Hand-over note: planetary rover prototype

I visited a university robotics group that needs a four-wheeled planetary rover for its own driving and navigation experiments. They build one a year, maintain it themselves and change its equipment between trials.

What it must do:
- Drive, steer and set the height of each wheel separately, so that it can keep its body level, turn on the spot and travel sideways.
- Raise or lower each wheel by at least 280 mm in all, with 300 mm clear under the body at normal ride height.
- Carry 5 kg of instruments, bolted across the top.
- Reach 0.6 m/s on level ground and climb a firm 20 degree slope. It may creep over rough ground, where it will sometimes stand on two diagonal wheels.
- Stop from a red button on top, then hold on that slope without power.
- Run for one hour of mixed driving on a charge.

Limits:
- At most 32 kg without instruments, because two people lift it.
- At normal ride height, wheels straight, it must fit a transport bay of 1,400 x 1,300 x 700 mm.
- Outdoor use on sand and stones, in dry weather only.
- A damaged corner must come off with hand tools between runs.

They already own the following, and it must fit:
- battery packs of 22.2 V and 10 Ah, 175 x 66 x 62 mm, with XT90 plugs
- a 5 V computer with four mounting holes on 58 x 49 mm

Budget: about EUR 12,000 a rover for material, bought parts and outside work. There is no separate money for tooling.

The faculty workshop has the usual prototype equipment for metal, plastics, wood and electronics. It orders from job shops for casting, moulding, composites, cutting, coating and circuit assembly, and from the normal catalogue suppliers.

## Design

**What the ground does to one wheel**

At the brief's limits the rover weighs 32 + 5 = 37 kg. On two diagonal wheels, each carries 37 x 9.81 / 2 = 181 N. That case sizes the legs.

On a 20 degree slope, gravity pulls with 37 x 9.81 x sin 20 = 124 N. Rolling resistance of 0.1 on firm ground adds 34 N. With 200 mm wheels that is 158 x 0.1 / 4 = 4.0 N m a wheel. A 300 mm wheel would need 5.9 N m and a larger drive, so I keep 200 mm.

**Keeping the steering axis upright**

A single swinging arm is the simplest leg, but it would tilt the steering axis through the whole lift angle. Two parallel links, 100 mm apart, keep it upright. They swing from 15 degrees above level to 45 below. The brief's 280 mm then needs 280 / (sin 45 + sin 15) = 290 mm of link. I take 335 mm, which gives 324 mm.

The legs leave the body's corners at 45 degrees, so each adds to both wheelbase and track. The steering axes stand on 1,040 x 800 mm around a frame of 682 x 442 mm.

There are no springs. They would soften the height control, and the rover may creep on rough ground. The price is that it can stand on a diagonal.

**Lifting with a strut**

A gearmotor at the link's pivot would need 181 x 0.335 = 61 N m, and a brake. A linear actuator with a self-locking screw needs neither. It works on an arm of 57 to 89 mm and on level ground carries at most 4.2 times the wheel load: 4.2 x 181 = 760 N. An uphill leg, fully lowered on a 20 degree slope, can raise that to 181 x 335 x cos 25 / 57 = 960 N, against a rating of 1,000 N. The full swing uses 82 mm of its 100 mm stroke.

**Links and brackets under a side load**

The worst side load comes on a 20 degree cross slope, on a diagonal, with the wheel pointing along the leg. The lower link then takes (62 N x 321 mm + 170 N x 102 mm) / 100 mm = 372 N sideways. Each rail, 9.7 mm wide and 12 high, bends with 186 N x 114.5 mm = 21.3 N m, or 113 MPa.

The upper bracket is worse off. Strut reaction and side load together pull about 1.6 kN on one side and push 1.0 kN on the other. Its 16 x 5 mm bar reaches about 330 MPa. 6061 would yield at about 275 MPa, so links, brackets and clevises are milled from 7075, at about 500 MPa. The pivots are 6 mm shoulder screws in flanged polymer bushes.

**Steering without loading the gearhead**

The wheel's middle lies 102 mm beside the steering axis. At the wheel's rated 4.5 N m the drive force is 45 N, which turns the steering with 4.6 N m. If only the tread's outer edge bears, 167 mm out, it is 7.5 N m, and 15 at the wheel's peak. The steering gearmotor gives 10.5 N m, 19 at peak, over 90 degrees each way. A screw head in a slot stops it at about 96.

The gearhead should carry torque only. The knuckle's spindle therefore runs in two 25 x 42 x 9 bearings, 38 mm apart. On the cross slope the lower one takes (170 x 102 + 62 x 259) / 38 = 880 N, against a static rating of about 4.3 kN.

Sintered nylon would not hold these seats true. The bearings sit in a turned 6061 cartridge, and the nylon housing round it carries the link pins.

**A wheel that encloses its drive**

Hanging the wheel on the motor's shaft would put all its load on the gearhead. Instead the motor lies in an aluminium sleeve that is also the stub axle. A 50 x 65 bearing on the sleeve and a 20 x 32 bearing at its end stand on either side of the tread's middle. A jaw coupling passes the torque to a short axle, and a square drives the wheel.

The sleeve is also the heat sink. I estimate 22 W of loss and 60 K of rise at full rating, still to be tested. On a 25 °C day that makes 85 °C, which burns a hand that takes off a corner after a run. A guard would choke the heat sink and cannot cover the part that the wheel's bearing slides over, so each column carries a hot-surface sign on aluminium foil, and corners and wheels come off with heat-proof gloves.

Column and sleeve are turned separately and welded, which saves milling the knuckle from a large block. Their bearing seats are finished before welding and not cut again, so each pair needs a run-out check.

**A frame that can be changed**

A welded tube frame would be stiff, but it needs a jig for one rover and new brackets for each experiment. Slotted 20 x 20 mm profile needs only sawing, drilling and tapping, and takes an M5 screw anywhere. This suits the budget and the changing equipment.

Bent 5052 gussets join the mitred rails to the uprights. The top stays open for access, so a flat plate with six screws ties each top corner against racking. Link brackets are bolted through drilled holes, because a screw in a slot could slip and change the 100 mm pitch.

Side and end panels are laser-cut acrylic. The floor is polycarbonate, because stones strike it.

**Making one without tooling**

A mould for wheels or housings would take money the brief does not give. Sintering PA12 allows a closed wheel with hollow cells, provided the powder can leave, so each cell opens into the hub. Round parts are turned from 6061, the axle from 7075. Sheet metal is laser-cut. Wheel and steering drives use the same 42 mm gearhead face.

**Power, stop and cables**

Peak current is 4 x 9.6 = 38.4 A for the legs, behind a 50 A fuse and two relays in series. The stop button opens both relays and closes the wheel brakes. Releasing it restarts nothing until the start button is pressed.

Boards, battery and computer sit on one folded deck. The battery lies on foam under a printed hood that guards it but does not seal it.

Each leg has three 6 mm cables. Those of wheel and steering are tied under the lower link's rails, and the wheel's has a free bow for steering and lift. All three enter through the open corner and are tied to a post, so a snag does not reach the board's connectors.

**Order of assembly and service**

Slot nuts go in before the profiles are closed. Corner frames and walls follow one another round the body, joined by their gussets, then come corner plates, deck and floor. Each leg then gets its brackets and links, corner module and strut. Electrics and panels come last.

A wheel comes off after four screws and its hub disc. A whole corner comes off after two link pins, once the steering's plug is pulled and the wheel's cable is unplugged from its board and cut free of its ties.

**Check against the brief**

- Separate drive, steering and height: met, with three drives on each leg. The travel levels the body fore and aft on slopes up to about 17 degrees, 324 mm over about 1,030 mm. On the 20 degree climb about 3 degrees of tilt remain, and the group has yet to be asked whether that is level enough; if not, the legs need longer links, about 430 mm, with struts and brackets to match. Turning on the spot and travelling sideways swing each wheel away from the body. Turned 90 degrees inward under a fully raised leg, a wheel passes only 3 mm below the lower link and meets the steering cable's loop, so each leg's controller, which reads both angles, must be programmed to bar that pose before the first drive.
- Wheel travel 280 mm: not yet met. The links give 324 mm, but the strut for it is still to be found, and lifting under full load is to be tested. The strut rating is doubtful for a barrel that leaves 32 x 51 mm for motor and gears, so the supplier must confirm it. On the shortest arm 1,000 N gives 57 N m. The diagonal case needs 43 on the level and up to 55 on a 20 degree slope, so there is almost no margin, and the 68 N m I list as peak is not reached there. A stronger strut is therefore needed; its rating and room have to be worked out, its stall force checked against clevises and brackets, and its current against each leg's 10 A fuse, which 9.6 A already nearly fills.
- Clearance 300 mm: met, 357 mm under the floor's screw heads.
- Payload 5 kg: met by layout, on the two top side rails. Once closed, they let no more slot nuts slide in, so eight lie ready in their top slots, held by spring balls. The payload is included in the leg loads.
- Speed 0.6 m/s: met by rating; 70 rpm gives 0.73 m/s at the motors' 24 V, and about 0.68 at the pack's 22.2 V. Near the end of a charge there is little to spare.
- 20 degree climb: not yet shown. The torque is met by rating on firm ground, 4.0 N m against 4.5, provided that the heat test confirms the rating. Loose sand will draw on the 9 N m peak. To climb and to hold, the nylon grousers also need a friction of at least tan 20 = 0.36, and more on the lightly loaded uphill wheels. This is to be tested on firm ground; if it falls short, the wheels need a tread with more grip.
- Stopping and holding without power: not yet met. Each wheel brake gives 8.5 N m against 3.1 needed. The steering has no brake, though, and only friction in its gearmotor and under the tread resists the 31 N x 102 mm = 3.2 N m that tries to turn each knuckle. Each steering motor therefore needs a brake that closes without power, which makes it longer; the torque has to be worked out for a stand on two wheels, and the current checked against the 3 A logic fuse that feeds all the brakes.
- One hour: to be tested. The pack holds 222 Wh, so the average must stay below 10 A. Four wheel motors at full rating use all of that.
- 32 kg: open until steering brakes and stronger struts are chosen and weighed. I began with 25 kg; as drawn, body and legs add up to 9.8 + 4 x 4.7 = 28.6 kg.
- Transport bay: met, 1,240 x 1,138 x 620 mm in 1,400 x 1,300 x 700.
- Dry outdoor use: to be tested, above all the bushes under shock and sand. The open body keeps out neither rain nor fine dust. Against the dust the boards are ordered with a protective coating, their contacts masked.
- Corner exchange with hand tools: met by layout; the time is to be tested.
- Battery and computer: both fit their given sizes. The pack has 0.5 mm of play a side in its hood and an XT90 socket, and the computer's standoffs stand on 58 x 49 mm. The design also counts on a 50 A protection board and a thermistor in each pack, and on a CAN interface on the computer; the group has still to confirm these.
- EUR 12,000: not costed; prices for material, bought parts and outside work must be gathered and added up before release. Sawn profile, printed nylon, shared gearheads and the absence of moulds serve it.

I have not yet drawn steering brakes and stronger struts into the model that follows. They hold up its release, and must fit in the 3.4 kg left below 32.

design.py (build123d, millimetres) builds the pieces and their assembly, and ends with product, the parts list, where each made piece names the folder of its shop programs. Its other words: bodies: what moves as one, the first standing still; joins: how the copies of a body hold; joints: a tree, each at 0 in the pose drawn; flexible: thin and springy; loops: pins that close a linkage; rolls: how it runs on the floor; cables: drawn only; order: each copy with the way it comes from, and how far; show: about six seconds of the product at work; along: threaded on before the wire is fixed; carries: the load of its use; yearly: how many are made in a year; spec: the ratings, loads, sizes and flows of such a product; drives: what moves each axis; tools: tool points with their payload. Part 1 of 3:

FILE: design.py
"""Four-wheeled planetary rover: an eight-sided frame on four lifting parallelogram legs, each with a steered and driven wheel."""
import math
from collections import defaultdict

from build123d import *


# ---- Frame: 20 x 20 profile, slot 6, core for M5
PROFILE, SLOT, LIP, SLOT_WIDE, SLOT_DEEP, CORE = 20, 6.2, 1.8, 11, 6.1, 4.2
FRAME_Z, FRAME_H = 363, 230
SIDE_RAIL, END_RAIL, CORNER_FACE = 450, 210, 150  # the mitred rails along their middles
CORNER_RAIL, POST = CORNER_FACE - 2 * PROFILE, (FRAME_H - 3 * PROFILE) / 2
LOW_Z, MID_Z, TOP_Z = FRAME_Z + PROFILE / 2, FRAME_Z + FRAME_H / 2, FRAME_Z + FRAME_H - PROFILE / 2
SIDE_HALF, END_HALF, CORNER_RUN = (SIDE_RAIL + PROFILE) / 2, (END_RAIL + PROFILE) / 2, CORNER_FACE * math.cos(math.radians(45))
FRAME_X, FRAME_Y = SIDE_HALF + CORNER_RUN, END_HALF + CORNER_RUN
LEG_X = SIDE_HALF - END_HALF  # where the legs' middle planes cross the long axis
FACE_R = (END_HALF + FRAME_Y) * math.cos(math.radians(45))
UPRIGHT_T = (CORNER_FACE - PROFILE) / 2
M3_CLEAR, M4_CLEAR, M5_CLEAR, M5_FINE, M5_SINK, END_THREAD = 3.4, 4.5, 5.5, 5.3, 9, 15
GUSSET_T, GUSSET_BACK, GUSSET_TIP, GUSSET_CORNER = 2.5, 13, 9, 9  # bent on a radius of one thickness
GUSSET_FOOT, GUSSET_WING, GUSSET_REACH = (17, 40), (8, 34), 29.5  # along the rail, up the upright and across it
CONNECTOR, CONNECTOR_SCREW = 25, 17  # inner corner connector for slot 6
CORNER_ARM, CORNER_W, CORNER_T, CORNER_IN, CORNER_R = 78, 25, 2.5, 1, (3, 20)  # the plates on the top corners
CORNER_ARM_SCREWS, CORNER_SCREW = (25, 70), 35
PANEL_T, FLOOR_T, SHEET_R, WASHER_T = 2, 3, 2, 1
SIDE_SCREW, END_SCREW = 170, 65
PAYLOAD_NUTS = (-120, -60, 60, 120)  # along each top side rail, clear of its post's screw and the corner plates
FLOOR_SIDE_SCREWS, FLOOR_END_SCREWS = (-190, -60, 60, 190), (0,)
PRINT_PLAY = 0.2  # a side, between sintered nylon and what sits in it
METAL_PRESS, SEAT_PRESS, SLIDE, PILOT_PLAY = 0.01, 0.025, 0.02, 0.04  # on diameter; a ring in aluminium is pressed enough to hold when warm

# ---- Legs
LINK, LINK_H, LINK_ANGLE, LINK_RANGE = 335, 12, 31, (-15, 45)
LINK_GAP, RUNG_W, RUNG_AT, PIN_L = 70.4, 22, 42, 90
LINK_W = PIN_L - 0.2
RAIL_W = (LINK_W - LINK_GAP) / 2
RUNG_FILLET = 3.5
LINK_BREAK = 0.3  # the mill breaks the links' edges on both faces
LEG_CABLE, CABLE_BEND, FORK_CABLE = 6, 18, 10
LINK_TIES = {"wheel": (260, 100), "steering": (165, 100)}  # from the frame's pivot
PIVOT_Z, PIVOT_PITCH, PIVOT_OUT = FRAME_Z + 31, 100, 15
PIN_D, PIN_PLAY, BUSH_D, BUSH_L, BUSH_FLANGE = 6, 0.04, 8, 10, (12, 1)  # plain bush 6 x 8 x 10 with flange
BAR_H, BAR_T, INNER_LUG, OUTER_LUG = 16, 5, (28, 34), (46, 53)
CLEVIS_L, CLEVIS_W, CLEVIS_EYE, CLEVIS_LUG, CLEVIS_SCREW = 60, 24, 17, (7, 15), 22.5
CLEVIS_THREAD, CLEVIS_DRILL = 8.3, 9.6
BARREL_D, BARREL_L, BARREL_AT, ROD_D, ROD_END, ROD_L, EYE_D, EYE_W, EYE_HEX = 32, 175, 27, 17, 29, 150, 18, 13.6, 12
STROKE, STROKE_OUT, BARREL_BORE, STRUT_LEAD = 100, 82, 124, 12.5

# ---- Gearmotors: a 42 mm planetary face, four M4 on 35, pilot 28, shaft 12 with a key to DIN 6885
GEARHEAD_D, GEARHEAD_L, MOTOR_PCD, MOTOR_PILOT, MOTOR_THREAD, SHAFT_D, SHAFT_L = 42, 52, 35, (28, 2), 8, 12, 27
KEY_W, KEY_TOP, KEYWAY, SHAFT_KEY = 4, 7.5, 7.8, (7, 25)
MOTOR_ROOM, MOTOR_WALL = 43, 5
CAN_D, CAN_L, STUB = 37, 60, (5.5, 11)

# ---- Steering housing; heights from its underside
HOUSING_L, HOUSING_W, HOUSING_H, CAP_T, NOSE_R, BACK_R, HOUSING_EDGE = 70, 68, 116, 4, 30, 4, 3
PIN_BACK, PIN_UP, COLUMN_GAP = 26, 10, 1
HOUSING_WALL, CHAMBER, UPPER_FLOOR, PIN_LUG, PIN_WINDOW = 2.5, (16, 34), 46, (14, 100), (10, 22, 8)
STEER_BEARING, STEER_BEARINGS_AT, STEER_SHOULDER = (25, 42, 9), (5, 43), 38  # 6905
CARTRIDGE_D, FLANGE_D, FLANGE_T, FLANGE_PCD, DOWEL, DOWEL_PCD, MOUNT_D = 45.6, 60, 4, 54, (4, 20), 53, 48
DOWEL_ANGLE, DOWEL_SLOT = 60, (DOWEL_PCD + 5, 4.2)  # the seat centres the cartridge; its dowels lie in radial slots and only take the torque
STEER_RANGE, OVERRUN, STOP_R, STOP_SLOT, HOUSING_LIP = 90, 5, 20.5, 9.2, (33, 4.5)  # a screw's head meets the slot's end just past the range
CAP_SCREWS, CAP_SINK, CAP_PILOT = [(-19, 28), (-19, -28)], (6, 2.5), (2.2, 10)
LEAD_R, LEAD_NOTCH, SOCKET_AT, SOCKET_TAIL = 23.5, 8, (-22, 66), (9.8, 7, 6.5)
READER_ANGLE, READER_FLAT, READER_SCREW, READER_PLATE, READER_NOSE, READER_WAY = 225, 22, 7, (10, 20, 2), 6, 38
MAGNET, SPACER_D = (28, 34, 4), 30
SPINDLE_SHOULDER, SPINDLE_RELIEF, SPINDLE_TOP, SPINDLE_BORE, SPINDLE_HOLLOW = 28, (50, 53), 60, 18, 37  # M25 x 1.5
STEER_FACE, MOUNT_Z = HOUSING_H + CAP_T - GEARHEAD_L, UPPER_FLOOR + FLANGE_T
SPACER_Z = STEER_BEARINGS_AT[0] + STEER_BEARING[2], STEER_BEARINGS_AT[1]
CARTRIDGE_TOP, READER_Z = STEER_BEARINGS_AT[1] + STEER_BEARING[2], sum(SPACER_Z) / 2

# ---- Knuckle and wheel; lengths along the wheel's axis from the steering axis
COLUMN_D, SLEEVE_D, SLEEVE_BACK, COLUMN_HOLE = 53, 50, -28, (9, 39)
EAR_W, EAR_R = 11, 10  # the saddle's ears are trimmed to end in a land
COLUMN_WALL, COLUMN_WEB, SLEEVE_END, SLEEVE_SLIM, SEAT_RUN_OUT = 2.5, 8, 139, 46, (37, 39)
MOTOR_END, MOTOR_CAP = -67, 2
MOTOR_FACE, MOTOR_LEAD, HEAT_PAD = 84, -55, 20
HUB_BEARING, HUB_BEARING_AT = (50, 65, 7), 42  # 6810
AXLE_BEARING = (20, 32, 7)  # 6804
RETAINER, RETAINER_SPIGOT, RETAINER_ROOM, RETAINER_LIP = 10.5, 7, 33, (28.5, 1.5)
COUPLING_D, COUPLING_L, COUPLING_HUB, JAW_ANGLE = 30, 35, 11, 50  # jaw coupling size 14
AXLE_COLLAR, AXLE_FLANGE, AXLE_BORE, AXLE_KEY = 23, (35, 152), 9, 10
SQUARE, SQUARE_D, WEB_AT, CIRCLIP, BORE_CLIP = 24, 30, 157, (19, 1.2), (33.7, 1.2)  # DIN 471 20 x 1.2 and DIN 472 32 x 1.2
WHEEL_D, WHEEL_W, WHEEL_AT, TREAD_R, GROUSERS, GROUSER_R, SPOKES, SPOKE_T = 200, 130, 37, 96, 20, 3.5, 8, 4
POCKETS, POCKET_DEEP, POCKET_R, POCKET_BLEND = ((38.5, 58), (61.5, 89)), 10, 8, 3
WHEEL_SKIN, WHEEL_WEB, TREAD_WALL, HUB_BORE, HUB_WALL, POWDER_HOLE = 2, 1.8, 3.5, 70, 3, 16
HUB_D, DISC_T, DISC_SUNK, DISC_PCD, DISC_PILOT, RING_MOUTH, RING_PROUD = 72, 3, 1, 18, 3, 61.5, 1
DISC_AT, COUPLING_AT = WHEEL_AT + WHEEL_W - DISC_SUNK, MOTOR_FACE + SHAFT_L - COUPLING_HUB
AXLE_START, AXLE_END, RING_END = COUPLING_AT + COUPLING_L - COUPLING_HUB, DISC_AT - 0.3, HUB_BEARING_AT + HUB_BEARING[2]

# ---- Deck and electrics
SHIM = (12, 16, 1)  # takes up the gap between each skirt and its rail
DECK_L, DECK_W, DECK_T, DECK_BEND, DECK_Z, DECK_SKIRT, DECK_RELIEF, DECK_SCREW = 340, 2 * (FRAME_Y - PROFILE - SHIM[2]), 2, 2, FRAME_Z + 23, 21, 8, 110
STANDOFF_D, STANDOFF_L, BOARD_T = 4.2, 8, 1.6
CLINCH = {3: (4.2, 6.3, 1.5), 4: (5.4, 7.9, 2)}  # hole, body and height by the thread
BOARD_Z = DECK_Z - DECK_T + STANDOFF_L
LEG_BOARD, LEG_BOARD_HOLES, LEG_BOARD_AT = (90, 70), (82, 62), (118, 145)
LEG_SOCKETS = {"wheel": (-27.5, 24), "strut": (0, 24), "steering": (26, 24), "supply": (-22, -24)}
POWER_BOARD, POWER_BOARD_HOLES, POWER_BOARD_AT = (130, 170), (122, 162), (99, 0)
POWER_OUTLETS = [(50, -70), (50, 70), (28, 70), (28, -70)]
POWER_SOCKETS = {"battery": (-50, 0), "thermistor": (-56, -24), "switches": (-46, -70), "computer": (-24, -70), "dump": (6, -70)}
SOCKET_WAYS = {"Lead": 2, "Switch": 4, "Motor": 6, "Wheel": 8, "Supply": 10}
SOCKET_KINDS = {"wheel": "Wheel", "strut": "Motor", "steering": "Motor", "supply": "Supply", "battery": "Battery", "thermistor": "Lead", "switches": "Switch", "computer": "Motor", "dump": "Lead"}
BATTERY, BATTERY_AT = (175, 66, 62), (-74, 0)
HOOD_WALL, HOOD_FOOT, HOOD_SCREWS, HOOD_NOTCH, PAD_T, PAD_SQUEEZE, BATTERY_LEAD = 2.5, 4, (130, 86), 40, 10, 3.2, 60
DUMP, DUMP_FEET, DUMP_HOLES, DUMP_AT = (50, 16, 16), (29, 2.5), (39.7, 21.4), (-30, -105)
COMPUTER, COMPUTER_HOLES, COMPUTER_AT = (85, 56), (58, 49), (0, 155)
RADIO, RADIO_HOLES, RADIO_AT = (56, 30), 48, (0, -170)
TILT, TILT_HOLES, TILT_AT = (32, 22), 25, (-110, 78)
PLATE, PLATE_BACK, PLATE_T, PLATE_SCREW, STOP_IN, SWITCH_IN, SWITCH_PITCH, STOP_HOLE, SWITCH_HOLE = (96, 70), 9, 3, 25, 30, 72, 36, 22.5, 12.2
POST_AT, POST_L, POST_H, BUNDLE_Z, TIE_AT = 174, 20, 12, BOARD_Z + 44, 7
SWITCH_RUN, RADIO_RUN, CLIP_BASE = -70, 25, 1
PITCH, SOCKET_H, PLUG_H = 3, 9.9, 7  # Micro-Fit 3.0
VOLTS = 22.2

# ---- Places worked out from the sizes
COS, SIN = math.cos(math.radians(LINK_ANGLE)), math.sin(math.radians(LINK_ANGLE))
PIVOT_R = FACE_R + PIVOT_OUT
STEER_R = PIVOT_R + LINK * COS + PIN_BACK
HOUSING_Z = PIVOT_Z - LINK * SIN - PIN_UP
COLUMN_H = HOUSING_Z - COLUMN_GAP - WHEEL_D / 2
EYE_ALONG, EYE_UP = LINK - RUNG_AT, LINK_H / 2 + CLEVIS_EYE
TOP_EYE = Vector(FACE_R + CLEVIS_EYE, 0, TOP_Z)
LOW_EYE = Vector(PIVOT_R + EYE_ALONG * COS + EYE_UP * SIN, 0, PIVOT_Z + PIVOT_PITCH - EYE_ALONG * SIN + EYE_UP * COS)
ON_BASE = (Align.CENTER, Align.CENTER, Align.MIN)
HANGING = (Align.CENTER, Align.CENTER, Align.MAX)


def polar(radius, angle):
    return radius * math.cos(math.radians(angle)), radius * math.sin(math.radians(angle))


def circle_of(pcd, count, start=0):
    return [polar(pcd / 2, start + 360 * k / count) for k in range(count)]


def corners_of(length, width):
    return [(sx * length / 2, sy * width / 2) for sx, sy in ((1, 1), (-1, 1), (-1, -1), (1, -1))]


def half_section(points):
    """Half of a turned section, as (radius, z)."""
    with BuildSketch(Plane.XZ) as section:
        Polygon(*points, align=None)
    return section.sketch


# =============================================================================== frame
def profile_outline():
    half, floor, flank = PROFILE / 2, PROFILE / 2 - SLOT_DEEP, SLOT_WIDE / 2
    slot = [(half, SLOT / 2), (half - LIP, SLOT / 2), (half - LIP, flank), (flank + 1, flank), (floor, floor - 1)]
    side = [(half - 0.6, -half), (half, 0.6 - half), *((x, -y) for x, y in slot), *slot[::-1], (half, half - 0.6)]
    side, outline = side[1:] + [(half - 0.6, half)], []
    for _ in range(4):
        outline += side
        side = [(-y, x) for x, y in side]
    return outline


def profile_section():
    with BuildSketch(Plane.YZ) as section:
        Polygon(*profile_outline(), align=None)
        Circle(CORE / 2, mode=Mode.SUBTRACT)
    return section.sketch


UPRIGHT_HOLES = [(s * (FRAME_H - PROFILE) / 2, 0) for s in (-1, 1)]
BRACKET_HOLES = [(z - MID_Z, 0) for z in (PIVOT_Z, PIVOT_Z + PIVOT_PITCH)]


def make_upright():
    with BuildPart() as upright:
        extrude(profile_section(), FRAME_H / 2, both=True)
        with Locations(Plane.XY.offset(PROFILE / 2)), Locations(*UPRIGHT_HOLES):
            CounterBoreHole(M5_CLEAR / 2, M5_SINK / 2, SLOT_DEEP)
        with Locations(Plane.XZ), Locations(*BRACKET_HOLES):
            Hole(M5_FINE / 2)  # the link brackets are bolted through, which sets their pitch
    return upright.part


def tapped_rail(length):
    with BuildPart() as rail:
        extrude(profile_section(), length / 2, both=True)
        with Locations(Plane.YZ.offset(length / 2), Plane.ZY.offset(length / 2)):
            Hole(2.5, END_THREAD)  # M5
    return rail.part


def make_corner_rail():
    return tapped_rail(CORNER_RAIL)


def make_post():
    return tapped_rail(POST)


def mitred_rail(length, post_screw):
    with BuildPart() as rail:
        extrude(profile_section(), length / 2 + PROFILE, both=True)
        for s in (-1, 1):
            split(bisect_by=Plane((s * length / 2, 0, 0), z_dir=(-s, 1, 0)))
        if post_screw:
            with Locations(Plane.XY.offset(PROFILE / 2)):
                CounterBoreHole(M5_CLEAR / 2, M5_SINK / 2, SLOT_DEEP)
    return rail.part


def make_side_rail():
    return mitred_rail(SIDE_RAIL, True)


def make_end_rail():
    return mitred_rail(END_RAIL, False)


GUSSET_SLOT = PROFILE / 2 * (1 - math.cos(math.radians(45)))  # the upright's slot, off the rail's middle
GUSSET_SCREW, GUSSET_UP = sum(GUSSET_FOOT) / 2, sum(GUSSET_WING) / 2
GUSSET_SETBACK = 2 * GUSSET_T * math.tan(math.radians(45 / 2))


def gusset(mirrored):
    """Joins a mitred rail (on z = 0) to the upright, which stands at 45 degrees to it: a web, a foot and a wing."""
    t, (x0, x1), (z0, z1), bend_x = GUSSET_T, GUSSET_FOOT, GUSSET_WING, GUSSET_BACK + GUSSET_SETBACK
    bend_y = 2 * t - GUSSET_BACK
    with BuildPart() as piece:
        with BuildSketch(Plane.XZ.offset(GUSSET_BACK)):
            Polygon((x0, 2 * t), (x1, 2 * t), (x1, 2 * t + GUSSET_CORNER), (bend_x + GUSSET_CORNER, z1), (bend_x, z1), (bend_x, z0), (x0, z0), align=None)
        extrude(amount=-t)
        with BuildSketch(Plane.YZ.offset(x0)):
            with Locations((bend_y, 2 * t)):
                add(sector(t, 2 * t, 45, 0, -135))
            with Locations((bend_y, 0)):
                Rectangle(GUSSET_TIP - bend_y, t, align=Align.MIN)
        extrude(amount=x1 - x0)
        with BuildSketch(Plane.XY.offset(z0)):
            with Locations((bend_x, bend_y)):
                add(sector(t, 2 * t, 22.5, 0, -112.5))
            with Locations(Location((GUSSET_BACK, -GUSSET_BACK), -45) * Pos(-GUSSET_REACH, 0)):
                Rectangle(GUSSET_REACH - GUSSET_SETBACK, t, align=Align.MIN)
        extrude(amount=z1 - z0)
        with Locations((GUSSET_SCREW, 0, 0), Plane((-GUSSET_SLOT, GUSSET_SLOT, GUSSET_UP), z_dir=(1, 1, 0))):
            Hole(M5_CLEAR / 2, t + 1)
        if mirrored:
            mirror(about=Plane.XZ, mode=Mode.REPLACE)
    return piece.part


def make_right_gusset():
    return gusset(False)


def make_left_gusset():
    return gusset(True)


def on_rail(along, inward, side):
    """A place on the mitred rail at one side of a corner face, from that face's middle; x looks out along the leg."""
    back, across = polar(along + inward, 135)[0], polar(along - inward, 45)[1]
    return back, side * (CORNER_FACE / 2 + across)


def corner_plate_outline():
    """Anticlockwise, as (x, y, radius)."""
    outer, inner, mitre, (end, bend) = CORNER_IN, CORNER_IN + CORNER_W, math.tan(math.radians(22.5)), CORNER_R
    half = [(outer * mitre, outer, end), (CORNER_ARM, outer, end), (CORNER_ARM, inner, end), (inner * mitre, inner, bend)]
    return [(*on_rail(along, inward, side), radius) for side in (1, -1) for along, inward, radius in half[::side]]


CORNER_HOLES = {**{s: [on_rail(along, PROFILE / 2, s) for along in CORNER_ARM_SCREWS] for s in (-1, 1)}, 0: [(-PROFILE / 2, s * CORNER_SCREW) for s in (-1, 1)]}


def make_corner_plate():
    """Lies on three top rails with two screws in each, so that the frame's open top keeps its shape"""
    corners = corner_plate_outline()
    with BuildPart() as plate:
        with BuildSketch() as shape:
            Polygon(*(corner[:2] for corner in corners), align=None)
            for x, y, radius in corners:
                fillet(shape.vertices().sort_by_distance((x, y, 0))[0], radius)
            with Locations(*(p for holes in CORNER_HOLES.values() for p in holes)):
                Circle(M5_CLEAR / 2, mode=Mode.SUBTRACT)
        extrude(amount=CORNER_T)
    return plate.part


def panel_holes(screw):
    return corners_of(2 * screw, FRAME_H - PROFILE)


def panel(half, screw):
    with BuildPart() as piece:
        with BuildSketch():
            RectangleRounded(2 * half, FRAME_H, SHEET_R)
            with Locations(*panel_holes(screw)):
                Circle(M5_CLEAR / 2, mode=Mode.SUBTRACT)
        extrude(amount=PANEL_T)
    return piece.part


def make_side_panel():
    return panel(SIDE_HALF, SIDE_SCREW)


def make_end_panel():
    return panel(END_HALF, END_SCREW)


FLOOR_OUTLINE = [(FRAME_X, -END_HALF), (FRAME_X, END_HALF), (SIDE_HALF, FRAME_Y), (-SIDE_HALF, FRAME_Y),
                 (-FRAME_X, END_HALF), (-FRAME_X, -END_HALF), (-SIDE_HALF, -FRAME_Y), (SIDE_HALF, -FRAME_Y)]
FLOOR_HOLES = [p for s in (-1, 1) for p in [(x, s * (FRAME_Y - PROFILE / 2)) for x in FLOOR_SIDE_SCREWS] + [(s * (FRAME_X - PROFILE / 2), y) for y in FLOOR_END_SCREWS]]
M5_HEAD, M3_CONE = 10, 6.72  # for the heads of ISO 7380 M5 and ISO 10642 M3


def make_floor():
    """Its underside is the face z = FLOOR_T."""
    with BuildPart() as floor:
        with BuildSketch():
            Polygon(*FLOOR_OUTLINE, align=None)
            with Locations(*FLOOR_HOLES):
                Circle(M5_CLEAR / 2, mode=Mode.SUBTRACT)
        extrude(amount=FLOOR_T)
    return floor.part


# =============================================================================== legs
def forked_bar(length, width, eye, lugs, screw):
    """A round-ended bar along y with round-topped lugs, reamed for the pins."""
    with BuildPart() as piece:
        with BuildSketch():
            SlotOverall(length, width, rotation=90)
            with Locations((0, screw), (0, -screw)):
                Circle(M5_FINE / 2, mode=Mode.SUBTRACT)
        extrude(amount=BAR_T)
        for near, far in lugs:
            with BuildSketch(Plane.XZ.offset(near), Plane.XZ.offset(-far)):
                Rectangle(width, eye, align=(Align.CENTER, Align.MIN))
                with Locations((0, eye)):
                    Circle(width / 2)
                    Circle(PIN_D / 2, mode=Mode.SUBTRACT)
            extrude(amount=far - near)
        chamfer([e for e in piece.edges().filter_by(GeomType.CIRCLE) if abs(e.radius - PIN_D / 2) < 0.01 and abs(abs(e.arc_center.Y) - lugs[-1][1]) < 0.01], 0.3)
    return piece.part


def make_link_bracket():
    return forked_bar(CORNER_FACE, BAR_H, PIVOT_OUT, (INNER_LUG, OUTER_LUG), UPRIGHT_T)


def make_clevis():
    return forked_bar(CLEVIS_L, CLEVIS_W, CLEVIS_EYE, (CLEVIS_LUG,), CLEVIS_SCREW)


RUNGS = [(x - RUNG_W / 2, x + RUNG_W / 2) for x in (RUNG_AT, LINK - RUNG_AT)]
CLEVIS_HOLES = [(EYE_ALONG, s * CLEVIS_SCREW) for s in (-1, 1)]


def ladder(upper):
    with BuildPart() as link:
        with BuildSketch(Plane.XZ), Locations((LINK / 2, 0)):
            SlotCenterToCenter(LINK, LINK_H)
        extrude(amount=LINK_W / 2, both=True)
        with BuildSketch():
            for x0, x1 in ((-RUNG_AT, RUNGS[0][0]), (RUNGS[0][1], RUNGS[1][0]), (RUNGS[1][1], LINK + RUNG_AT)):
                with Locations(((x0 + x1) / 2, 0)):
                    RectangleRounded(x1 - x0, LINK_GAP, RUNG_FILLET)
        extrude(amount=LINK_H, both=True, mode=Mode.SUBTRACT)
        with Locations(Plane.XZ), Locations((0, 0), (LINK, 0)):
            Hole(BUSH_D / 2)
        if upper:
            with Locations(Plane.XY.offset(LINK_H / 2)), Locations(*CLEVIS_HOLES):
                CounterBoreHole(CORE / 2, 2.5, CLEVIS_THREAD, CLEVIS_DRILL)  # M5 for the clevis
    return link.part


def make_upper_link():
    return ladder(True)


def make_lower_link():
    return ladder(False)


# =============================================================================== steering
def housing_outline(inset=0.0, z=0.0):
    with BuildSketch(Plane.XY.offset(z)) as outline:
        Rectangle(HOUSING_L - 2 * inset, HOUSING_W - 2 * inset)
        fillet(outline.vertices().group_by(Axis.X)[-1], NOSE_R - inset)
        fillet(outline.vertices().group_by(Axis.X)[0], BACK_R)
    return outline.sketch


def sector(inner, outer, half_angle, z, middle=0):
    with BuildSketch(Plane.XY.offset(z)) as shape:
        with BuildLine():
            for r in (inner, outer):
                CenterArc((0, 0), r, middle - half_angle, 2 * half_angle)
            for s in (-1, 1):
                Line(polar(inner, middle + s * half_angle), polar(outer, middle + s * half_angle))
        make_face()
    return shape.sketch


def keyed_bore(z):
    """For the gearhead's shaft; the keyway looks along +x."""
    with BuildSketch(Plane.XY.offset(z)) as hole:
        Circle(SHAFT_D / 2)
        Rectangle(KEYWAY, KEY_W, align=(Align.MIN, Align.CENTER))
    return hole.sketch


def flange_screws(turn=0):
    return circle_of(FLANGE_PCD, 6, turn + 30)


def flange_dowels():
    return circle_of(DOWEL_PCD, 2, DOWEL_ANGLE)


INSERT_M3, DOWEL_SLIDE, PIN_LEAD = (4, 6), 4.1, 0.5  # the insert's hole and length
PIN_HEIGHTS = (PIN_UP, PIN_UP + PIVOT_PITCH)


def make_steering_housing():
    """A nylon shell on the two link pins; bearings and gearmotor sit in aluminium, which is bolted to its floor."""
    opening = FLANGE_D / 2 + 0.5
    with BuildPart() as housing:
        extrude(housing_outline(), HOUSING_H)
        chamfer(housing.edges().group_by(Axis.Z)[0], HOUSING_EDGE)
        # the read head's chamber, and the room for nut, mount and gearhead
        extrude(housing_outline(HOUSING_WALL, CHAMBER[0]), CHAMBER[1] - CHAMBER[0], mode=Mode.SUBTRACT)
        extrude(housing_outline(HOUSING_WALL, UPPER_FLOOR), HOUSING_H, mode=Mode.SUBTRACT)
        # the back corners are filled for the upper pin and the cap's screws; flange and socket spanner pass between them
        with BuildSketch(Plane.XY.offset(PIN_LUG[1])):
            with Locations((-PIN_LUG[0], 0)):
                Rectangle(HOUSING_L / 2 - HOUSING_WALL + 1 - PIN_LUG[0], HOUSING_W - 2 * HOUSING_WALL + 2, align=(Align.MAX, Align.CENTER))
            Circle(opening, mode=Mode.SUBTRACT)
        extrude(amount=HOUSING_H - PIN_LUG[1])
        with Locations(Plane.XY.offset(HOUSING_H)), Locations(*CAP_SCREWS):
            Hole(CAP_PILOT[0] / 2, CAP_PILOT[1])
        # the cartridge's seat with its lead-in, inserts and the dowels' slots, and the read head's way through the floor
        bore, seat = HOUSING_LIP[0] / 2, CARTRIDGE_D / 2
        revolve(half_section([(0, 0), (bore, 0), (bore, HOUSING_LIP[1]), (seat, HOUSING_LIP[1]), (seat, UPPER_FLOOR - 0.6), (seat + 0.6, UPPER_FLOOR), (0, UPPER_FLOOR)]), Axis.Z, mode=Mode.SUBTRACT)
        with BuildSketch(Plane.XY.offset(CHAMBER[1])):
            with Locations(*flange_screws(READER_ANGLE)):
                Circle(INSERT_M3[0] / 2)
            SlotOverall(*DOWEL_SLOT, rotation=READER_ANGLE + DOWEL_ANGLE)
            Rectangle(READER_WAY, READER_PLATE[0] + 1, rotation=READER_ANGLE, align=(Align.MIN, Align.CENTER))
        extrude(amount=UPPER_FLOOR - CHAMBER[1], mode=Mode.SUBTRACT)
        # the slot in which the stop screw's head runs
        with BuildSketch():
            SlotArc(CenterArc((0, 0), STOP_R, -STEER_RANGE - OVERRUN, 2 * (STEER_RANGE + OVERRUN)), STOP_SLOT)
        extrude(amount=HOUSING_LIP[1], mode=Mode.SUBTRACT)
        # the pins' holes with their lead-ins; the lower pin passes the cartridge in a window
        with Locations((1 - PIN_BACK, 0, PIN_UP)):
            Box(*PIN_WINDOW, mode=Mode.SUBTRACT)
        with Locations(*(Plane((-PIN_BACK, HOUSING_W / 2, z), z_dir=(0, 1, 0)) for z in PIN_HEIGHTS)):
            CounterSinkHole(PIN_D / 2, PIN_D / 2 + PIN_LEAD, HOUSING_W, counter_sink_angle=90)
        with Locations((-HOUSING_L / 2, *SOCKET_AT)):
            Box(2 * HOUSING_WALL, SOCKET_TAIL[0] + PRINT_PLAY, SOCKET_TAIL[1] + PRINT_PLAY, mode=Mode.SUBTRACT)
    return housing.part


def make_housing_cap():
    """A cover round the gearhead, which carries no load; origin on the housing's rim."""
    with BuildPart() as cap:
        extrude(housing_outline(), CAP_T)
        chamfer(cap.edges().group_by(Axis.Z)[-1], HOUSING_EDGE)
        with Locations(Plane.YX):
            CounterSinkHole(GEARHEAD_D / 2 + PRINT_PLAY, GEARHEAD_D / 2 + 1, CAP_T, counter_sink_angle=90)
        Box(LEAD_NOTCH, LEAD_R + 2, CAP_T, align=(Align.CENTER, Align.MAX, Align.MIN), mode=Mode.SUBTRACT)  # the motor's leads
        with Locations((0, 0, CAP_T)), Locations(*CAP_SCREWS):
            CounterBoreHole(M3_CLEAR / 2, CAP_SINK[0] / 2, CAP_SINK[1])
    return cap.part


def cartridge_profile():
    """Outside and bore, each from the foot up: body, flange and spigot; two bearing seats and the shoulder between them."""
    foot, top, (low, high) = STEER_BEARINGS_AT[0], CARTRIDGE_TOP, SPACER_Z
    r, rim, seat, shoulder = (CARTRIDGE_D - PILOT_PLAY) / 2, FLANGE_D / 2, (STEER_BEARING[1] - SEAT_PRESS) / 2, STEER_SHOULDER / 2
    return ([(r - 0.5, foot), (r, foot + 0.5), (r, UPPER_FLOOR), (rim, UPPER_FLOOR), (rim, MOUNT_Z), (r, MOUNT_Z), (r, top - 0.4), (r - 0.4, top)],
            [(seat + 0.5, foot), (seat, foot + 0.5), (seat, low), (shoulder, low), (shoulder, high), (seat, high), (seat, top - 0.5), (seat + 0.5, top)])


READER_SCREWS = [(0, s * READER_SCREW) for s in (-1, 1)]


def make_bearing_cartridge():
    """The read head's flat looks along +x"""
    outside, bore = cartridge_profile()
    flat = Plane.YZ.offset(READER_FLAT).shift_origin((READER_FLAT, 0, READER_Z))
    with BuildPart() as cartridge:
        revolve(half_section(outside + bore[::-1]), Axis.Z)
        with Locations((0, 0, MOUNT_Z)):
            with Locations(*flange_screws()):
                Hole(M3_CLEAR / 2, FLANGE_T)
            with Locations(*flange_dowels()):
                Hole(DOWEL[0] / 2, FLANGE_T)
        with Locations(flat):
            Box(CARTRIDGE_D, READER_PLATE[1] + 1, 2, align=ON_BASE, mode=Mode.SUBTRACT)
            Hole(READER_NOSE / 2, 5)
            with Locations(*READER_SCREWS):
                Hole(1.25, 5)  # M2.5
    return cartridge.part


def spacer_profile():
    """The outside from below; the magnet lies on its step."""
    (low, high), wide, slim, ledge = SPACER_Z, SPACER_D / 2, (MAGNET[0] - PILOT_PLAY) / 2, READER_Z - MAGNET[2] / 2
    return [(wide, low), (wide, ledge), (slim, ledge), (slim, high - 0.3), (slim - 0.3, high)]


SPACER_BORE, SPACER_LEAD = STEER_BEARING[0] + 0.2, 0.8


def make_bearing_spacer():
    """As long as the cartridge's shoulder: the nut clamps both inner rings through it, and the balls stay free"""
    (low, high), bore = SPACER_Z, SPACER_BORE / 2
    with BuildPart() as spacer:
        revolve(half_section([*spacer_profile(), (bore, high), (bore, low + SPACER_LEAD), (bore + SPACER_LEAD, low)]), Axis.Z)
    return spacer.part


def mount_profile():
    """Outside and bore, each from the flange up; the recess takes the cartridge's spigot, and the top the gearhead's pilot."""
    rim, r, recess, room, pilot = FLANGE_D / 2, MOUNT_D / 2, CARTRIDGE_D / 2, MOTOR_ROOM / 2, MOTOR_PILOT[0] / 2
    return ([(rim, MOUNT_Z), (rim, MOUNT_Z + FLANGE_T), (r, MOUNT_Z + FLANGE_T), (r, STEER_FACE - 0.5), (r - 0.5, STEER_FACE)],
            [(recess + 0.4, MOUNT_Z), (recess, MOUNT_Z + 0.4), (recess, CARTRIDGE_TOP + 0.3), (room, CARTRIDGE_TOP + 0.3), (room, STEER_FACE - MOTOR_WALL),
             (pilot, STEER_FACE - MOTOR_WALL), (pilot, STEER_FACE - 0.4), (pilot + 0.4, STEER_FACE)])


MOTOR_SCREWS, MOUNT_SCREWS = circle_of(MOTOR_PCD, 4, 45), circle_of(MOTOR_PCD, 4, 45 - READER_ANGLE)


def make_motor_mount():
    """Holds the steering gearhead in line with the bearings"""
    outside, bore = mount_profile()
    with BuildPart() as mount:
        revolve(half_section(outside + bore[::-1]), Axis.Z)
        with Locations((0, 0, STEER_FACE)), Locations(*MOUNT_SCREWS):
            Hole(M4_CLEAR / 2, MOTOR_WALL)
        with Locations((0, 0, MOUNT_Z + FLANGE_T)):
            with Locations(*flange_screws()):
                Hole(M3_CLEAR / 2, FLANGE_T)
            with Locations(*flange_dowels()):
                Hole(DOWEL_SLIDE / 2, FLANGE_T)
    return mount.part


# =============================================================================== knuckle and wheel
COLUMN_FOOT, COLUMN_ROOF = -COLUMN_GAP - COLUMN_H, -COLUMN_GAP - COLUMN_WEB
EAR_CUTS = [s * (EAR_W / 2 + EAR_R) for s in (-1, 1)]
STOP_HOLES = {way: polar(STOP_R, 90 - 45 * way) for way in (1, -1)}  # the screw goes into the one that looks out along the leg


def knuckle_profile():
    """The outside from the foot up: column, shoulder, the seat of both bearings, thread relief and M25 x 1.5."""
    r, top, low, seat, (start, end) = COLUMN_D / 2, -COLUMN_GAP, STEER_BEARINGS_AT[0], (STEER_BEARING[0] - SLIDE) / 2, SPINDLE_RELIEF
    return [(r, COLUMN_FOOT), (r, top - 0.5), (r - 0.5, top), (SPINDLE_SHOULDER / 2, top), (SPINDLE_SHOULDER / 2, low), (seat, low), (seat, start),
            (seat - 1.2, start), (seat - 1.2, end), (seat, end), (seat, SPINDLE_TOP - 1), (seat - 1, SPINDLE_TOP)]


def make_knuckle():
    """Column and steering spindle in one; the wheel lies along +y, and heights are the housing's."""
    room, bore = COLUMN_D / 2 - COLUMN_WALL, SPINDLE_BORE / 2
    with BuildPart() as knuckle:
        revolve(half_section([*knuckle_profile(), (SHAFT_D / 2 + 0.5, SPINDLE_TOP), (0, SPINDLE_TOP - SHAFT_D / 2 - 0.5), (0, SPINDLE_HOLLOW + bore * math.tan(math.radians(20))),
                              (bore, SPINDLE_HOLLOW), (bore, COLUMN_ROOF), (room, COLUMN_ROOF), (room, COLUMN_FOOT)]), Axis.Z)
        extrude(keyed_bore(SPINDLE_HOLLOW), SPINDLE_TOP - SPINDLE_HOLLOW, mode=Mode.SUBTRACT)
        with Locations((0, 0, -COLUMN_GAP)), Locations(*STOP_HOLES.values()):
            Hole(2.5, COLUMN_WEB)  # M5
        with Locations(Plane.XZ), Locations((0, COLUMN_FOOT)):
            Hole(SLEEVE_D / 2)  # the saddle for the sleeve
        with Locations(Plane.YZ), Locations(*((y, COLUMN_FOOT) for y in EAR_CUTS)):
            Hole(EAR_R)  # the flanks of its ears
        with Locations(Plane.XZ.offset(COLUMN_D / 2)), Locations((0, COLUMN_FOOT + COLUMN_HOLE[1])):
            Hole(COLUMN_HOLE[0] / 2, 2 * COLUMN_WALL)
    return knuckle.part


def sleeve_profile():
    """Outside and bore, each from the back; the hub bearing slides onto a seat, which a run-out parts from the body."""
    r, seat, slim, room, pilot, wall = SLEEVE_D / 2, (HUB_BEARING[0] - SLIDE) / 2, SLEEVE_SLIM / 2, MOTOR_ROOM / 2, MOTOR_PILOT[0] / 2, MOTOR_FACE + MOTOR_WALL
    start, end = SEAT_RUN_OUT
    return ([(r - 0.5, SLEEVE_BACK), (r, SLEEVE_BACK + 0.5), (r, start), (r - 0.3, start), (r - 0.3, end), (seat, end), (seat, RING_END + 2), (slim, RING_END + 7), (slim, SLEEVE_END)],
            [(room + 1, SLEEVE_BACK), (room, SLEEVE_BACK + 1), (room, MOTOR_FACE), (pilot + 0.4, MOTOR_FACE), (pilot, MOTOR_FACE + 0.4), (pilot, wall),
             (room, wall), (room, SLEEVE_END - 0.4), (room + 0.4, SLEEVE_END)])


def radial(radius, angle, z):
    return Plane((*polar(radius, angle), z), x_dir=(0, 0, 1), z_dir=(*polar(1, angle), 0))


RETAINER_SCREWS, RETAINER_SCREW_AT, SET_SCREW_WAY = (90, 210, 330), SLEEVE_END - RETAINER_SPIGOT / 2, (5, COUPLING_AT + COUPLING_HUB / 2)


def make_motor_sleeve():
    """Stub axle, motor mount and heat sink in one; it lies along z, toward the wheel, with y up."""
    outside, bore = sleeve_profile()
    with BuildPart() as sleeve:
        revolve(half_section(outside + bore[::-1]), Axis.Z)
        with Locations((0, 0, MOTOR_FACE + MOTOR_WALL)), Locations(*MOTOR_SCREWS):
            Hole(M4_CLEAR / 2, MOTOR_WALL)
        with Locations(*(radial(SLEEVE_SLIM / 2, angle, RETAINER_SCREW_AT) for angle in RETAINER_SCREWS)):
            Hole(M3_CLEAR / 2, 3)
        with Locations(radial(SLEEVE_SLIM / 2, 90, SET_SCREW_WAY[1])):
            Hole(SET_SCREW_WAY[0] / 2, 3)  # the way to the coupling's set screw
    return sleeve.part


AXLE_BEARING_END = SLEEVE_END + AXLE_BEARING[2]


def retainer_profile():
    """Outside and bore, each from the spigot's end: the axle's bearing lies between a lip and a circlip."""
    start, end, spigot, r = SLEEVE_END - RETAINER_SPIGOT, SLEEVE_END + RETAINER, (MOTOR_ROOM - PILOT_PLAY) / 2, SLEEVE_SLIM / 2
    room, lip, seat, groove, clip_end = RETAINER_ROOM / 2, RETAINER_LIP[0] / 2, (AXLE_BEARING[1] - METAL_PRESS) / 2, BORE_CLIP[0] / 2, AXLE_BEARING_END + BORE_CLIP[1] + 0.1
    return ([(spigot - 0.5, start), (spigot, start + 0.5), (spigot, SLEEVE_END), (r, SLEEVE_END), (r, end - 0.5), (r - 0.5, end)],
            [(room, start), (room, SLEEVE_END - RETAINER_LIP[1]), (lip, SLEEVE_END - RETAINER_LIP[1]), (lip, SLEEVE_END), (seat, SLEEVE_END), (seat, AXLE_BEARING_END),
             (groove, AXLE_BEARING_END), (groove, clip_end), (seat, clip_end), (seat, end - 0.5), (seat + 0.5, end)])


def make_bearing_retainer():
    outside, bore = retainer_profile()
    with BuildPart() as retainer:
        revolve(half_section(outside + bore[::-1]), Axis.Z)
        with Locations(*(radial(MOTOR_ROOM / 2, angle, RETAINER_SCREW_AT) for angle in RETAINER_SCREWS)):
            Hole(1.5, 6)  # M3
    return retainer.part


def axle_profile():
    """The outside from the motor's end: the coupling's stub, circlip groove, bearing seat, collar, flange and the stock of the square."""
    stub, seat, hub_end, groove = (SHAFT_D - SLIDE) / 2, (AXLE_BEARING[0] + METAL_PRESS) / 2, AXLE_START + COUPLING_HUB, SLEEVE_END - CIRCLIP[1] - 0.1
    return [(stub - 0.5, AXLE_START), (stub, AXLE_START + 0.5), (stub, hub_end), (seat - 0.4, hub_end), (seat, hub_end + 0.8), (seat, groove), (CIRCLIP[0] / 2, groove),
            (CIRCLIP[0] / 2, SLEEVE_END), (seat, SLEEVE_END), (seat, AXLE_BEARING_END), (AXLE_COLLAR / 2, AXLE_BEARING_END), (AXLE_COLLAR / 2, AXLE_FLANGE[1]),
            (AXLE_FLANGE[0] / 2, AXLE_FLANGE[1]), (AXLE_FLANGE[0] / 2, WEB_AT), (SQUARE_D / 2, WEB_AT), (SQUARE_D / 2, AXLE_END - 0.8), (SQUARE_D / 2 - 0.8, AXLE_END)]


def key_outline(start, end):
    """A key along z with round ends, on the floor of its seat."""
    with BuildSketch(Plane.YZ.offset(KEY_TOP - KEY_W)) as outline, Locations((0, (start + end) / 2)):
        SlotOverall(end - start, KEY_W, rotation=90)
    return outline.sketch


AXLE_HOLLOW, DISC_THREAD, DISC_DRILL = AXLE_FLANGE[1], 10, 11


def make_axle():
    bore = AXLE_BORE / 2
    with BuildPart() as axle:
        revolve(half_section([*axle_profile(), (bore, AXLE_END), (bore, AXLE_HOLLOW), (0, AXLE_HOLLOW - bore * math.tan(math.radians(20))), (0, AXLE_START)]), Axis.Z)
        extrude(key_outline(AXLE_START - KEY_W, AXLE_START + AXLE_KEY), KEY_W, mode=Mode.SUBTRACT)
        with BuildSketch(Plane.XY.offset(WEB_AT)):
            Circle(AXLE_FLANGE[0])
            Rectangle(SQUARE - 0.2, SQUARE - 0.2, rotation=45, mode=Mode.SUBTRACT)
        extrude(amount=AXLE_END - WEB_AT, mode=Mode.SUBTRACT)
        with Locations((0, 0, AXLE_END)), Locations(*circle_of(DISC_PCD, 4)):
            Hole(1.5, DISC_THREAD)  # M3
            Hole(1.25, DISC_DRILL)
    return axle.part


def pocket_ring(inner, outer):
    """One ring of the round-bottomed pockets between the spokes, below z = 0."""
    with BuildPart() as pockets:
        with BuildSketch(Plane.XZ) as section:
            with Locations((inner, -POCKET_DEEP)):
                Rectangle(outer - inner, POCKET_DEEP + 1, align=(Align.MIN, Align.MIN))
            fillet(section.vertices().group_by(Axis.Y)[0], POCKET_R)
        revolve(axis=Axis.Z, revolution_arc=360 / SPOKES)
        with PolarLocations(0, 2, 0, 720 / SPOKES):
            Box(WHEEL_D, SPOKE_T, 3 * POCKET_DEEP, mode=Mode.SUBTRACT)
        flanks = [f for f in pockets.faces().filter_by(GeomType.PLANE) if abs(f.normal_at().Z) < 0.01]
        fillet([e for f in flanks for e in f.edges() if e.center().Z < 0.9], POCKET_BLEND)
    return [Rot(0, 0, 360 * k / SPOKES) * pockets.part for k in range(SPOKES)]


def make_wheel():
    """A closed drum, hollow between its spokes; the cells empty into the hub."""
    inner, outer, deep = WHEEL_AT, WHEEL_AT + WHEEL_W, POCKET_DEEP + WHEEL_SKIN
    with BuildPart() as wheel:
        with BuildSketch(Plane.XY.offset(inner)) as tread:
            Circle(TREAD_R)
            with PolarLocations(WHEEL_D / 2 - GROUSER_R, GROUSERS):
                Circle(GROUSER_R)
            fillet([v for v in tread.vertices() if abs(math.hypot(v.X, v.Y) - TREAD_R) < 0.01], GROUSER_R)
        extrude(amount=WHEEL_W)
        chamfer(wheel.edges().group_by(Axis.Z)[0] + wheel.edges().group_by(Axis.Z)[-1], 1)
        pockets = [p for ring in POCKETS for p in pocket_ring(*ring)]
        add([Pos(0, 0, outer) * p for p in pockets] + [Pos(0, 0, inner) * Rot(180, 0, 0) * p for p in pockets], mode=Mode.SUBTRACT)
        with BuildSketch(Plane.XY.offset(inner + deep)):
            Circle(TREAD_R - TREAD_WALL)
            Circle(HUB_BORE / 2 + HUB_WALL, mode=Mode.SUBTRACT)
            with PolarLocations(0, SPOKES // 2, 0, 180):
                Rectangle(WHEEL_D, WHEEL_WEB, mode=Mode.SUBTRACT)
        extrude(amount=WHEEL_W - 2 * deep, mode=Mode.SUBTRACT)
        # the hub: the ring's seat, a shoulder for the bearing, the room round the sleeve, the web and the disc's recess
        seat = HUB_D / 2 + PRINT_PLAY
        revolve(half_section([(0, inner), (seat, inner), (seat, RING_END), (RING_MOUTH / 2, RING_END), (RING_MOUTH / 2, RING_END + 3), (HUB_BORE / 2, RING_END + 8),
                              (HUB_BORE / 2, WEB_AT - 5), (HUB_BORE / 2 - 5, WEB_AT), (0, WEB_AT)]), Axis.Z, mode=Mode.SUBTRACT)
        with Locations((0, 0, outer)):
            Hole(HUB_D / 2 + PRINT_PLAY, DISC_SUNK)
        with BuildSketch(Plane.XY.offset(WEB_AT)):
            RectangleRounded(SQUARE + 0.1, SQUARE + 0.1, 3, rotation=45)
        extrude(amount=outer - WEB_AT, mode=Mode.SUBTRACT)
        for z in (inner + WHEEL_W * 0.3, inner + WHEEL_W * 0.7):
            with Locations((0, 0, z)), PolarLocations(HUB_BORE / 2, SPOKES, 180 / SPOKES):
                Cylinder(POWDER_HOLE / 2, 12, rotation=(0, 90, 0), mode=Mode.SUBTRACT)
    return wheel.part


def hub_ring_profile():
    """Outside and bore, each from the mouth inward."""
    mouth, r, seat = WHEEL_AT - RING_PROUD, HUB_D / 2, (HUB_BEARING[1] - SEAT_PRESS) / 2
    return ([(r - 0.5, mouth), (r, mouth + 0.5), (r, RING_END - 0.5), (r - 0.5, RING_END)],
            [(RING_MOUTH / 2, mouth), (RING_MOUTH / 2, HUB_BEARING_AT), (seat, HUB_BEARING_AT), (seat, RING_END - 0.5), (seat + 0.5, RING_END)])


def make_hub_ring():
    outside, bore = hub_ring_profile()
    with BuildPart() as ring:
        revolve(half_section(outside + bore[::-1]), Axis.Z)
    return ring.part


def hub_disc_profile():
    """From the pilot, which centres it in the axle, to the face; z = 0 lies on the wheel."""
    pilot = AXLE_BORE / 2 - 0.1
    return [(pilot - 0.5, -DISC_PILOT), (pilot, 0.5 - DISC_PILOT), (pilot, 0), (HUB_D / 2, 0), (HUB_D / 2, DISC_T - 1), (HUB_D / 2 - 1, DISC_T)]


def make_hub_disc():
    with BuildPart() as disc:
        revolve(half_section([(0, -DISC_PILOT), *hub_disc_profile(), (0, DISC_T)]), Axis.Z)
        with Locations((0, 0, DISC_T)), Locations(*circle_of(DISC_PCD, 4)):
            CounterSinkHole(M3_CLEAR / 2, M3_CONE / 2, DISC_T, counter_sink_angle=90)
    return disc.part

# =============================================================================== deck and boards
LEGS = {"front right": (1, -1), "front left": (1, 1), "rear left": (-1, 1), "rear right": (-1, -1)}
LEG_WAYS = {leg: sx * sy for leg, (sx, sy) in LEGS.items()}


def shifted(points, centre):
    return [(x + centre[0], y + centre[1]) for x, y in points]


def leg_board_centre(sx, sy):
    return sx * LEG_BOARD_AT[0], sy * LEG_BOARD_AT[1]


LEG_BOARD_SCREWS, COMPUTER_SCREWS = corners_of(*LEG_BOARD_HOLES), shifted(corners_of(*COMPUTER_HOLES), (-10, 0))
POWER_BOARD_SCREWS = [(i * POWER_BOARD_HOLES[0] / 2, j * POWER_BOARD_HOLES[1] / 2) for i in (-1, 0, 1) for j in (-1, 0, 1)]
STANDOFFS = {**{leg: shifted(LEG_BOARD_SCREWS, leg_board_centre(*s)) for leg, s in LEGS.items()},
             "power": shifted(POWER_BOARD_SCREWS, POWER_BOARD_AT), "computer": shifted(COMPUTER_SCREWS, COMPUTER_AT),
             "radio": shifted(circle_of(RADIO_HOLES, 2), RADIO_AT), "tilt": shifted(circle_of(TILT_HOLES, 2), TILT_AT)}
DUMP_SCREWS = corners_of(*DUMP_HOLES)[::2]
CLINCH_NUTS = {4: shifted(corners_of(*HOOD_SCREWS), BATTERY_AT), 3: shifted(DUMP_SCREWS, DUMP_AT)}
BATTERY_UP = PAD_T - PAD_SQUEEZE
# windows under the boards save weight and let the air through: (centre, size)
WINDOW_R, WINDOW_RIM = 8, 8
DECK_WINDOWS = [(leg_board_centre(*s), [span - 2 * WINDOW_RIM for span in LEG_BOARD_HOLES]) for s in LEGS.values()]
DECK_WINDOWS += [(centre, [span / 2 - 2 * WINDOW_RIM for span in POWER_BOARD_HOLES]) for centre in shifted(corners_of(*(span / 2 for span in POWER_BOARD_HOLES)), POWER_BOARD_AT)]


def make_deck():
    """A shallow pan, upside down; its top is z = 0."""
    outer = DECK_BEND + DECK_T
    with BuildPart() as deck:
        for plane, span, length in ((Plane.YZ, DECK_W, DECK_L), (Plane.XZ, DECK_L, DECK_W)):
            with BuildSketch(plane) as channel:
                Rectangle(span, DECK_SKIRT, align=(Align.CENTER, Align.MAX))
                fillet(channel.vertices().group_by(Axis.Y)[-1], outer)
                with Locations((0, -DECK_T)):
                    RectangleRounded(span - 2 * DECK_T, 2 * DECK_SKIRT, DECK_BEND, align=(Align.CENTER, Align.MAX), mode=Mode.SUBTRACT)
            extrude(amount=length / 2 - DECK_RELIEF, both=True)
        with Locations(*(p for holes in STANDOFFS.values() for p in holes)):
            Hole(STANDOFF_D / 2, DECK_T)
        for size, holes in CLINCH_NUTS.items():
            with Locations(*holes):
                Hole(CLINCH[size][0] / 2, DECK_T)
        with BuildSketch():
            for centre, size in DECK_WINDOWS:
                with Locations(centre):
                    RectangleRounded(*size, WINDOW_R)
        extrude(amount=-DECK_T, mode=Mode.SUBTRACT)
        with Locations(Plane.XZ), Locations(*((s * DECK_SCREW, LOW_Z - DECK_Z) for s in (-1, 1))):
            Hole(M5_CLEAR / 2)
    return deck.part


def make_battery_hood():
    """Guards the pack and presses it on its pad, but doesn't seal it; the leads leave by the notch at +x."""
    length, width, height = BATTERY[0] + 1, BATTERY[1] + 1, BATTERY[2] + BATTERY_UP
    with BuildPart() as hood:
        Box(length + 2 * HOOD_WALL, width + 2 * HOOD_WALL, height + HOOD_WALL, align=ON_BASE)
        fillet(hood.edges().group_by(Axis.Z)[1:][0] + hood.edges().group_by(Axis.Z)[-1], HOOD_WALL)
        with BuildSketch():
            with Locations((HOOD_SCREWS[0] / 2, 0), (-HOOD_SCREWS[0] / 2, 0)):
                SlotCenterToCenter(HOOD_SCREWS[1], 16, rotation=90)
            with Locations(*corners_of(*HOOD_SCREWS)):
                Circle(M4_CLEAR / 2, mode=Mode.SUBTRACT)
        extrude(amount=HOOD_FOOT)
        Box(length, width, height, align=ON_BASE, mode=Mode.SUBTRACT)
        with BuildSketch(Plane.YZ):
            RectangleRounded(HOOD_NOTCH, 2 * (BATTERY_LEAD + 5), 5)
        extrude(amount=length, mode=Mode.SUBTRACT)
    return hood.part


def make_battery_pad():
    with BuildPart() as pad:
        with BuildSketch():
            RectangleRounded(*BATTERY[:2], SHEET_R)
        extrude(amount=PAD_T)
    return pad.part


PLATE_HOLES = [*(((0, s * PLATE_SCREW), M5_CLEAR) for s in (1, -1)), ((STOP_IN, 0), STOP_HOLE), *(((SWITCH_IN, s * SWITCH_PITCH / 2), SWITCH_HOLE) for s in (1, -1))]
PLATE_R = 6


def make_switch_plate():
    """Origin on the slot of the rear top rail, so that the stop button stands clear above the frame."""
    with BuildPart() as plate:
        with BuildSketch():
            with Locations((PLATE[0] / 2 - PLATE_BACK, 0)):
                RectangleRounded(*PLATE, PLATE_R)
            for centre, d in PLATE_HOLES:
                with Locations(centre):
                    Circle(d / 2, mode=Mode.SUBTRACT)
        extrude(amount=PLATE_T)
    return plate.part


BUNDLE_Y = LEG_BOARD_AT[1] + LEG_SOCKETS["strut"][1]
BAR_AT = (BUNDLE_Y + LEG_CABLE - FRAME_Y + PROFILE / 2, BUNDLE_Z - FRAME_Z - PROFILE)


def make_cable_post():
    """Stands in a side rail's slot, and reaches in along -y with the bar to which a leg's three cables are tied."""
    (y, z), half, tall = BAR_AT, PROFILE / 2 - 1, 3 * LEG_CABLE
    with BuildPart() as post:
        Box(POST_L, 2 * half, POST_H, align=ON_BASE)
        with Locations(*((s * (POST_L / 2 - 2), 0, 0) for s in (-1, 1))):
            Box(4, SLOT - 2 * PRINT_PLAY, LIP, align=HANGING)
        with BuildSketch(Plane.YZ):
            Polygon((-half, POST_H / 3), (0, POST_H), (y + 10, z + tall / 2), (y, z + tall / 2), (y, z - tall / 2), align=None)
        extrude(amount=4, both=True)
        with BuildSketch(Plane.YZ), Locations((y, z)):
            SlotOverall(tall, LEG_CABLE, rotation=90)
        extrude(amount=POST_L / 2, both=True)
        with Locations((0, 0, z)):
            CounterBoreHole(M5_CLEAR / 2, M5_HEAD / 2 + PRINT_PLAY, z - BAR_T, z)
    return post.part


BOARD_R, BOARD_HOLE = 3, 3.2
XT90_PITCH, XT90_HOLE, MAIN_FUSE_HOLE, RELAY_HOLE = 10.9, 5.8, 3.9, 3.4
XT90_PINS = shifted(circle_of(XT90_PITCH, 2, -90), POWER_SOCKETS["battery"])
MAIN_FUSE_PINS = shifted([(0, y) for y in (0, 8.4, 21.1, 29.5)], (POWER_SOCKETS["battery"][0], 20))
RELAY_PITCH, RELAY_TWIN, RELAYS_AT = 16.8, 5.6, ((-24, 48), (-8, 20))  # the first lies along x, the second along y
RELAY_PINS = shifted(corners_of(RELAY_PITCH, RELAY_TWIN), RELAYS_AT[0]) + shifted(corners_of(RELAY_TWIN, RELAY_PITCH), RELAYS_AT[1])


def bare_board(size, *holes):
    with BuildPart() as board:
        with BuildSketch():
            RectangleRounded(*size, BOARD_R)
            for d, centres in holes:
                with Locations(*centres):
                    Circle(d / 2, mode=Mode.SUBTRACT)
        extrude(amount=BOARD_T)
    return board.part


def make_leg_board():
    return bare_board(LEG_BOARD, (BOARD_HOLE, LEG_BOARD_SCREWS))


def make_power_board():
    return bare_board(POWER_BOARD, (BOARD_HOLE, POWER_BOARD_SCREWS), (XT90_HOLE, XT90_PINS), (MAIN_FUSE_HOLE, MAIN_FUSE_PINS), (RELAY_HOLE, RELAY_PINS))


# =============================================================================== bought parts
KEY = {2.5: 2, 3: 2.5, 4: 3, 5: 4}


def socketed(section, key, top, depth):
    with BuildPart() as screw:
        revolve(half_section(section), Axis.Z)
        with BuildSketch(Plane.XY.offset(top)):
            RegularPolygon(key / 2, 6, major_radius=False)
        extrude(amount=-depth, mode=Mode.SUBTRACT)
    return screw.part


def shank(d, length):
    return [(0, -length), (0.38 * d, -length), (d / 2, 0.12 * d - length)]


def make_cap_screw(d, length):
    r = {2.5: 4.5, 3: 5.5, 4: 7, 5: 8.5}[d] / 2
    return socketed([*shank(d, length), (d / 2, 0), (r, 0), (r, 0.9 * d), (0.9 * r, d), (0, d)], KEY[d], d, 0.55 * d)


def make_button_screw(d, length):
    r, h = 0.95 * d, 0.55 * d
    with BuildPart() as screw:
        with BuildSketch(Plane.XZ):
            with BuildLine():
                Polyline((0.4 * r, h), (0, h), *shank(d, length), (d / 2, 0), (r, 0), (r, 0.15 * h))
                RadiusArc((0.4 * r, h), (r, 0.15 * h), 1.15 * r)
            make_face()
        revolve(axis=Axis.Z)
        with BuildSketch(Plane.XY.offset(h)):
            RegularPolygon(0.3 * d, 6, major_radius=False)
        extrude(amount=-0.7 * h, mode=Mode.SUBTRACT)
    return screw.part


def make_countersunk_screw(d, length):
    return socketed([*shank(d, length), (d / 2, -0.62 * d), (1.12 * d, 0), (0, 0)], KEY[d] - 0.5, 0, 0.4 * d)


def make_set_screw(d, length):
    return socketed([*shank(d, length), (d / 2, 0), (0, 0)], d / 2, 0, d / 2)


SHOULDER_THREAD = 9.5


def make_shoulder_screw(length):
    """ISO 7379, 6 f9 with M5."""
    r = (PIN_D - PIN_PLAY) / 2
    return socketed([*shank(5, length + SHOULDER_THREAD), (2.5, -length), (r - 0.2, -length), (r, 0.2 - length), (r, 0), (5, 0), (5, 4), (4.5, 4.5), (0, 4.5)], 3, 4.5, 2.5)


def make_tapping_screw():
    with BuildPart() as screw:
        revolve(half_section([(0, -9.5), (0.3, -9.5), (1.45, -7.2), (1.45, 0), (2.75, 0), (2.75, 1.4), (1.8, 2.4), (0, 2.4)]), Axis.Z)
        with Locations((0, 0, 2.4)), PolarLocations(0, 2, 0, 180):
            Box(2.8, 0.7, 2.6, mode=Mode.SUBTRACT)
    return screw.part
